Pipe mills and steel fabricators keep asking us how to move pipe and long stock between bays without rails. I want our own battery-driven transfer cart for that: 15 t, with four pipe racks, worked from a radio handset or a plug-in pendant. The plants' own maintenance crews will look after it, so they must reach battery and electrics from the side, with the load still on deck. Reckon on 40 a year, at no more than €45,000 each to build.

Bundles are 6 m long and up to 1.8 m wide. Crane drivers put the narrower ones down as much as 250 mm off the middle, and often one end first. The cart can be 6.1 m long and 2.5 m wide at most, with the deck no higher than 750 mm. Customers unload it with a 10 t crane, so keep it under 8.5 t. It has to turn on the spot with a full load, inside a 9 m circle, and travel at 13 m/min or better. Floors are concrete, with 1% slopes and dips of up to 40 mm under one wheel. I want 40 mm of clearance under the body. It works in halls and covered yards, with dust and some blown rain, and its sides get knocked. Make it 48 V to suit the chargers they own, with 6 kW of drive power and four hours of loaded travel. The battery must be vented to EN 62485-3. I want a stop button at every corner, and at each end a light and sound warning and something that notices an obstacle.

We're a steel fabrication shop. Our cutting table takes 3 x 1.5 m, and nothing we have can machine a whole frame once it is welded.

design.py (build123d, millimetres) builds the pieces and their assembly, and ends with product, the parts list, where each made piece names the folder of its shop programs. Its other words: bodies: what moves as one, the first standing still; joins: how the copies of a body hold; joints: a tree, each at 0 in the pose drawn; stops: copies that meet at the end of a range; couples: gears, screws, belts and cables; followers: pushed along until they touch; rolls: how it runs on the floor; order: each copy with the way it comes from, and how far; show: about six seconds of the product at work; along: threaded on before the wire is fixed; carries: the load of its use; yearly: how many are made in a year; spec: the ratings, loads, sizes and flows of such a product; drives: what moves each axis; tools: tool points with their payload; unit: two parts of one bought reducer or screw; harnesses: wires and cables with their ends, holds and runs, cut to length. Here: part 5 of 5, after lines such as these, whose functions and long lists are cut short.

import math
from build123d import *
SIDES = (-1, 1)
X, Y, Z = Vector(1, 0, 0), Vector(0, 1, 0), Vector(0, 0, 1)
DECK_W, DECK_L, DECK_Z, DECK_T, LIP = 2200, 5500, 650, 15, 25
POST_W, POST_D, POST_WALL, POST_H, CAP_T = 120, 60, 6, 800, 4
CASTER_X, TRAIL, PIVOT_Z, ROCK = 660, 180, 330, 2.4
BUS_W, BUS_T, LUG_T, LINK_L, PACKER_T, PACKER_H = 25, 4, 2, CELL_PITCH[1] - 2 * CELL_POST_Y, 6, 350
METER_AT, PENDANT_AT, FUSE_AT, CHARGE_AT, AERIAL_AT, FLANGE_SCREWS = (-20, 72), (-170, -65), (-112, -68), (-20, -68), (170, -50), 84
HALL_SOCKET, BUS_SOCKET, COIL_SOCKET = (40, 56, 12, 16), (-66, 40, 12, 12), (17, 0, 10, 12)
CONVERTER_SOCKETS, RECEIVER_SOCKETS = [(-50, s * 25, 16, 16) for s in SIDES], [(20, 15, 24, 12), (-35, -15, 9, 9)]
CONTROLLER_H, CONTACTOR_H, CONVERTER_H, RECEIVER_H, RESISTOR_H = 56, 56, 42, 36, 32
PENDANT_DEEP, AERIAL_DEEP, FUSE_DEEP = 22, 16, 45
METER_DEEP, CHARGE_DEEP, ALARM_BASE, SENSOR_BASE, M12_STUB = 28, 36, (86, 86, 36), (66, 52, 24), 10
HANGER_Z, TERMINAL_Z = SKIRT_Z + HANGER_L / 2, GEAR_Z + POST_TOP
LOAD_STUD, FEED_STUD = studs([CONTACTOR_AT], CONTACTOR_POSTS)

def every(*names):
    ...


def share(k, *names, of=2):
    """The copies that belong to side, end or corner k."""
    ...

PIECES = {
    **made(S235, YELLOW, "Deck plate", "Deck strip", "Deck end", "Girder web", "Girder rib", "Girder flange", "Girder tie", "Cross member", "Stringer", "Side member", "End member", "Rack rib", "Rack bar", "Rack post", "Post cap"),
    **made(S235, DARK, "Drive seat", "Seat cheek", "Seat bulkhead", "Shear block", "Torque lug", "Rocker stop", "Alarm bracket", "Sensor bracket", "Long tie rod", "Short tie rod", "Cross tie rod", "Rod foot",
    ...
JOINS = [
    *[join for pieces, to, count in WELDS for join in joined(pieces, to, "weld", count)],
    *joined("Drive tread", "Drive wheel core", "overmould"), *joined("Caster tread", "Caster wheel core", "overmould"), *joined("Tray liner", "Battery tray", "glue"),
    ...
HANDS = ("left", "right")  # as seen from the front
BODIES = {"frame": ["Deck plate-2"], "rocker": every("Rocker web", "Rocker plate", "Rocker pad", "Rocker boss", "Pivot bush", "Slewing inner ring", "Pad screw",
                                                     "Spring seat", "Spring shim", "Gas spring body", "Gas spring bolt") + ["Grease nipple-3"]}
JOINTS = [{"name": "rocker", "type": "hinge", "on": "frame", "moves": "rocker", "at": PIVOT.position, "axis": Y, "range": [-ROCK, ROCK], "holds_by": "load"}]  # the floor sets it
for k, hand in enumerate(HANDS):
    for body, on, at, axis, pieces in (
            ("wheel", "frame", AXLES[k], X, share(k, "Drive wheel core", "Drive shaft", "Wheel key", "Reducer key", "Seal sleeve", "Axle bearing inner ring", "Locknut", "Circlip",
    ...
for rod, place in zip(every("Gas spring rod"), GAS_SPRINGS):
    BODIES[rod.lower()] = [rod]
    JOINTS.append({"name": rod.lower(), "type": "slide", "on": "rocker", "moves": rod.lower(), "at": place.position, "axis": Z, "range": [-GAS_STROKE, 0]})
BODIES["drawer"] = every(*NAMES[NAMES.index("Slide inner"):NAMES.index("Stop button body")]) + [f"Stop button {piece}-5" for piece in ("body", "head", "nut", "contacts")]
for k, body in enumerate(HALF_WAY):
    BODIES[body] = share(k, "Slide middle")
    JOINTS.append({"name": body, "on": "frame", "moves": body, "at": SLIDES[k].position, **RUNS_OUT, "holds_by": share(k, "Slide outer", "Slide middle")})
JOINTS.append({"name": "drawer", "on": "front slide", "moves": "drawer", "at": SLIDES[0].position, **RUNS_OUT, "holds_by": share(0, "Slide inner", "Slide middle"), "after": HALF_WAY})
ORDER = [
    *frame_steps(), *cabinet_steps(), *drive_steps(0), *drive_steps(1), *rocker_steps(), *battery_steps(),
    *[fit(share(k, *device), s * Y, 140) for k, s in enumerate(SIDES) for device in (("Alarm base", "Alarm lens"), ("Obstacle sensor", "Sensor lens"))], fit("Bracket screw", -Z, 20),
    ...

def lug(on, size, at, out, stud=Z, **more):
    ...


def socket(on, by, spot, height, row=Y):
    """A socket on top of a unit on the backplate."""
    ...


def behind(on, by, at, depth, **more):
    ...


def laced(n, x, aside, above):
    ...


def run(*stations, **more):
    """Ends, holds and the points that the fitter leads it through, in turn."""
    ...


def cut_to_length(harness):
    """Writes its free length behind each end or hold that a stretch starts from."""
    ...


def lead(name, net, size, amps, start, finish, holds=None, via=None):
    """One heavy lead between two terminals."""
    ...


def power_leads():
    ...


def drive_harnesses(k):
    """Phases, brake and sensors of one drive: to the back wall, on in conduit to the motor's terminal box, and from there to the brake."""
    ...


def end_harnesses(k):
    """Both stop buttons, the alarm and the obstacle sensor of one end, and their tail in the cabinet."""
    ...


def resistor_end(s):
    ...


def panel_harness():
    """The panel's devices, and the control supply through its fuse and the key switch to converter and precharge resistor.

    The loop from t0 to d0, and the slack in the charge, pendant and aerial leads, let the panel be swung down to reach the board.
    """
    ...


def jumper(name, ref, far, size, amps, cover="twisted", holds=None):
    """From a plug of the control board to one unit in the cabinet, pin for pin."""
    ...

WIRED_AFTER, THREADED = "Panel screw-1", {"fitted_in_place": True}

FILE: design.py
# Rails
#   48 V, 146 A: 24 cells with the pack fuse 250 A > battery connector > main fuse 160 A > isolator > plus block > contactor > busbars > both motor controllers
#     (Battery, Main leads, Cabinet leads).
#   48 V, 60 A: charging socket > plus and minus block (Charge plus, Charge minus); its pilot contacts lock out travel (Panel, J4).
#   48 V, 3 A: the charging socket's plus > control fuse 8 A on the panel > key switch > converter and voltmeter (Control feed, Panel).
#   48 V, 0.5 A: key switch > 100 ohm > plus busbar. It charges the controllers in 2 s; the contactor closes only when they report 44 V (Panel, Precharge).
#   24 V, 10 A: converter > control board J1 (Supply), fused 7 A; behind it +24V_AUX, fused 2 A, and 5 V, 0.5 A for the logic.
#   SAFE, 24 V, 3 A: through both force-guided stop relays to the contactor's coil, both brakes and the controllers' enable inputs.
# Pendant, radio handset and charger are loose bought accessories, and are left out
# Loads and inputs
#   Motors: each from its controller, 58 A a phase and 135 A for seconds; Hall sensors and thermistor go back to it (Left drive, Right drive, and their tails).
#   Controllers: RS-485, logic supply and enable from J8 and J7 (Left bus, Right bus).
#   Brakes, 1.25 A each: MOSFETs at J10 and J9 (the drive looms, Left brake, Right brake). Contactor, 0.5 A, and its mirror contact: J11 (Contactor coil).
#   Stop chain, two channels, all in series: five buttons at J2 (Front end), J3 (Rear end) and J4 (Panel), the pendant's button or the bridging plug at J5,
#     and the receiver's stop relays at J6, which also open when the radio link is lost. Each channel holds one stop relay.
#     Only with the selector on pendant, and no handset linked for a second, does the receiver's no-link output have its relays bridged.
#   Obstacle sensors and alarms: J2 and J3. Start button, mode selector and lamp: J4. Pendant socket: J5 (Pendant). Radio receiver: J6 (Radio, Aerial lead).
HARNESSES = [
    *power_leads(), *drive_harnesses(0), *drive_harnesses(1), *end_harnesses(0), *end_harnesses(1), panel_harness(),
    lead("Control feed", "+48V", "2.5 mm2 red", 3, ("tap", behind("Charging socket-1", "ferrule", (CHARGE_AT[0] - 27, CHARGE_AT[1] - 11), CHARGE_DEEP)),
         ("fuse", behind("Control fuse-1", "solder", (FUSE_AT[0] + 5, FUSE_AT[1]), FUSE_DEEP))),
    lead("Precharge", "+48V_DRIVES", "2.5 mm2 red", 0.5, ("resistor", resistor_end(-1)), ("load stud", lug("Main contactor-1", 8, (*LOAD_STUD, TERMINAL_Z + BUS_T), X))),
    jumper("Supply", "J1", socket("Converter-1", "Mini-Fit 2", CONVERTER_SOCKETS[1], CONVERTER_H), "1 mm2", 5),
    jumper("Pendant", "J5", behind("Pendant socket-1", "solder", PENDANT_AT, PENDANT_DEEP, pitch=2), "0.5 mm2", 0.03, "ties"),
    jumper("Radio", "J6", socket("Radio receiver-1", "Micro-Fit 2x6", RECEIVER_SOCKETS[0], RECEIVER_H, X), "0.5 mm2", 0.1, "ties"),
    *[jumper(f"{hand.title()} bus", ref, socket(f"Motor controller-{n}", "Micro-Fit 2x3", BUS_SOCKET, CONTROLLER_H), "0.25 mm2", 0.15) for n, hand, ref in zip((1, 2), HANDS, ("J8", "J7"))],
    jumper("Contactor coil", "J11", socket("Main contactor-1", "Micro-Fit 2x2", COIL_SOCKET, CONTACTOR_H), "0.75 mm2", 0.5, holds={"k1": laced(1, -750, 9, 0)}),
    {"name": "Aerial lead", "after": WIRED_AFTER, "runs": [run("receiver", "aerial")], "cables": [{"kind": "RG174 coax", "d": 2.8, "from": "receiver", "to": "aerial"}],
     "ends": {"receiver": socket("Radio receiver-1", "SMA", RECEIVER_SOCKETS[1], RECEIVER_H), "aerial": behind("Aerial-1", "SMA", AERIAL_AT, AERIAL_DEEP)}},
]

# Loaded, with the payload centred, each drive wheel carries 65 kN and each caster 46 kN. Each drive then needs 550 N m to roll,
# 1000 to start on a slope of 1%, 1240 to swing the casters round on reversing, and 4500 to twist both from rest and turn on the spot at a friction of 0.6.
PAYLOAD_KG, RATIO = 15000, 125

product = {
    "name": "Heavy load transfer cart, 15 t, trackless, battery driven",
    "yearly": 40,
    "pieces": PIECES,
    "bodies": BODIES,
    "joins": JOINS,
    "joints": JOINTS,
    "stops": [{"joint": "rocker", "at": -s * ROCK, "between": ["Rocker plate-1", f"Rocker stop-{k + 1}"]} for k, s in enumerate(SIDES)],
    "followers": [{"joint": rod.lower(), "between": [rod, f"Girder flange-{k % 2 + 1}"], "toward": 1} for k, rod in enumerate(every("Gas spring rod"))],
    "couples": [{"follows": f"{hand} rotor", "drive": f"{hand} wheel", "ratio": RATIO, "between": share(k, "Reducer input", "Reducer output"), "unit": True} for k, hand in enumerate(HANDS)],
    # 19 N m x 125 x 0.9; the controllers limit the peak to 135 A, 2.34 times that, which is the reducer's rated torque. A stop on the brakes gives 2200.
    "drives": [{"joint": f"{hand} wheel", "by": share(k, "Motor stator", "Motor rotor"), "rated": 2140, "peak": 5000, "speed": 72, "brake": True} for k, hand in enumerate(HANDS)],
    "rolls": {"along": [0, -1, 0], "wheels": [["left wheel", "Drive tread-1"], ["right wheel", "Drive tread-2"], ["left caster wheel", "Caster tread-1"], ["right caster wheel", "Caster tread-2"]]},
    "tools": [{"on": "Deck plate-2", "at": [0, 0, DECK_Z], "payload_kg": PAYLOAD_KG}],
    "carries": [{"on": every("Rack bar"), "newtons": PAYLOAD_KG * 9.81}],
    "harnesses": [cut_to_length(harness) for harness in HARNESSES],
    "order": ORDER,
    "show": [{"light": True, "seconds": 0.4}, {"move": {"roll": 1400}, "seconds": 2.5},
             {"move": {"roll": 1400 - 2 * TRAIL, "left caster swivel": 180, "right caster swivel": -180}, "seconds": 1.2}, {"move": {"roll": 0}, "seconds": 2.5}],
    # The watts are those of both motors; the hours hold for loaded travel, which draws about 2 kW
    "spec": {"size": [DECK_W, DECK_L, DECK_Z + POST_H], "grams": 7500000, "volts": 48, "watts": 6000, "run_hours": 4},
}
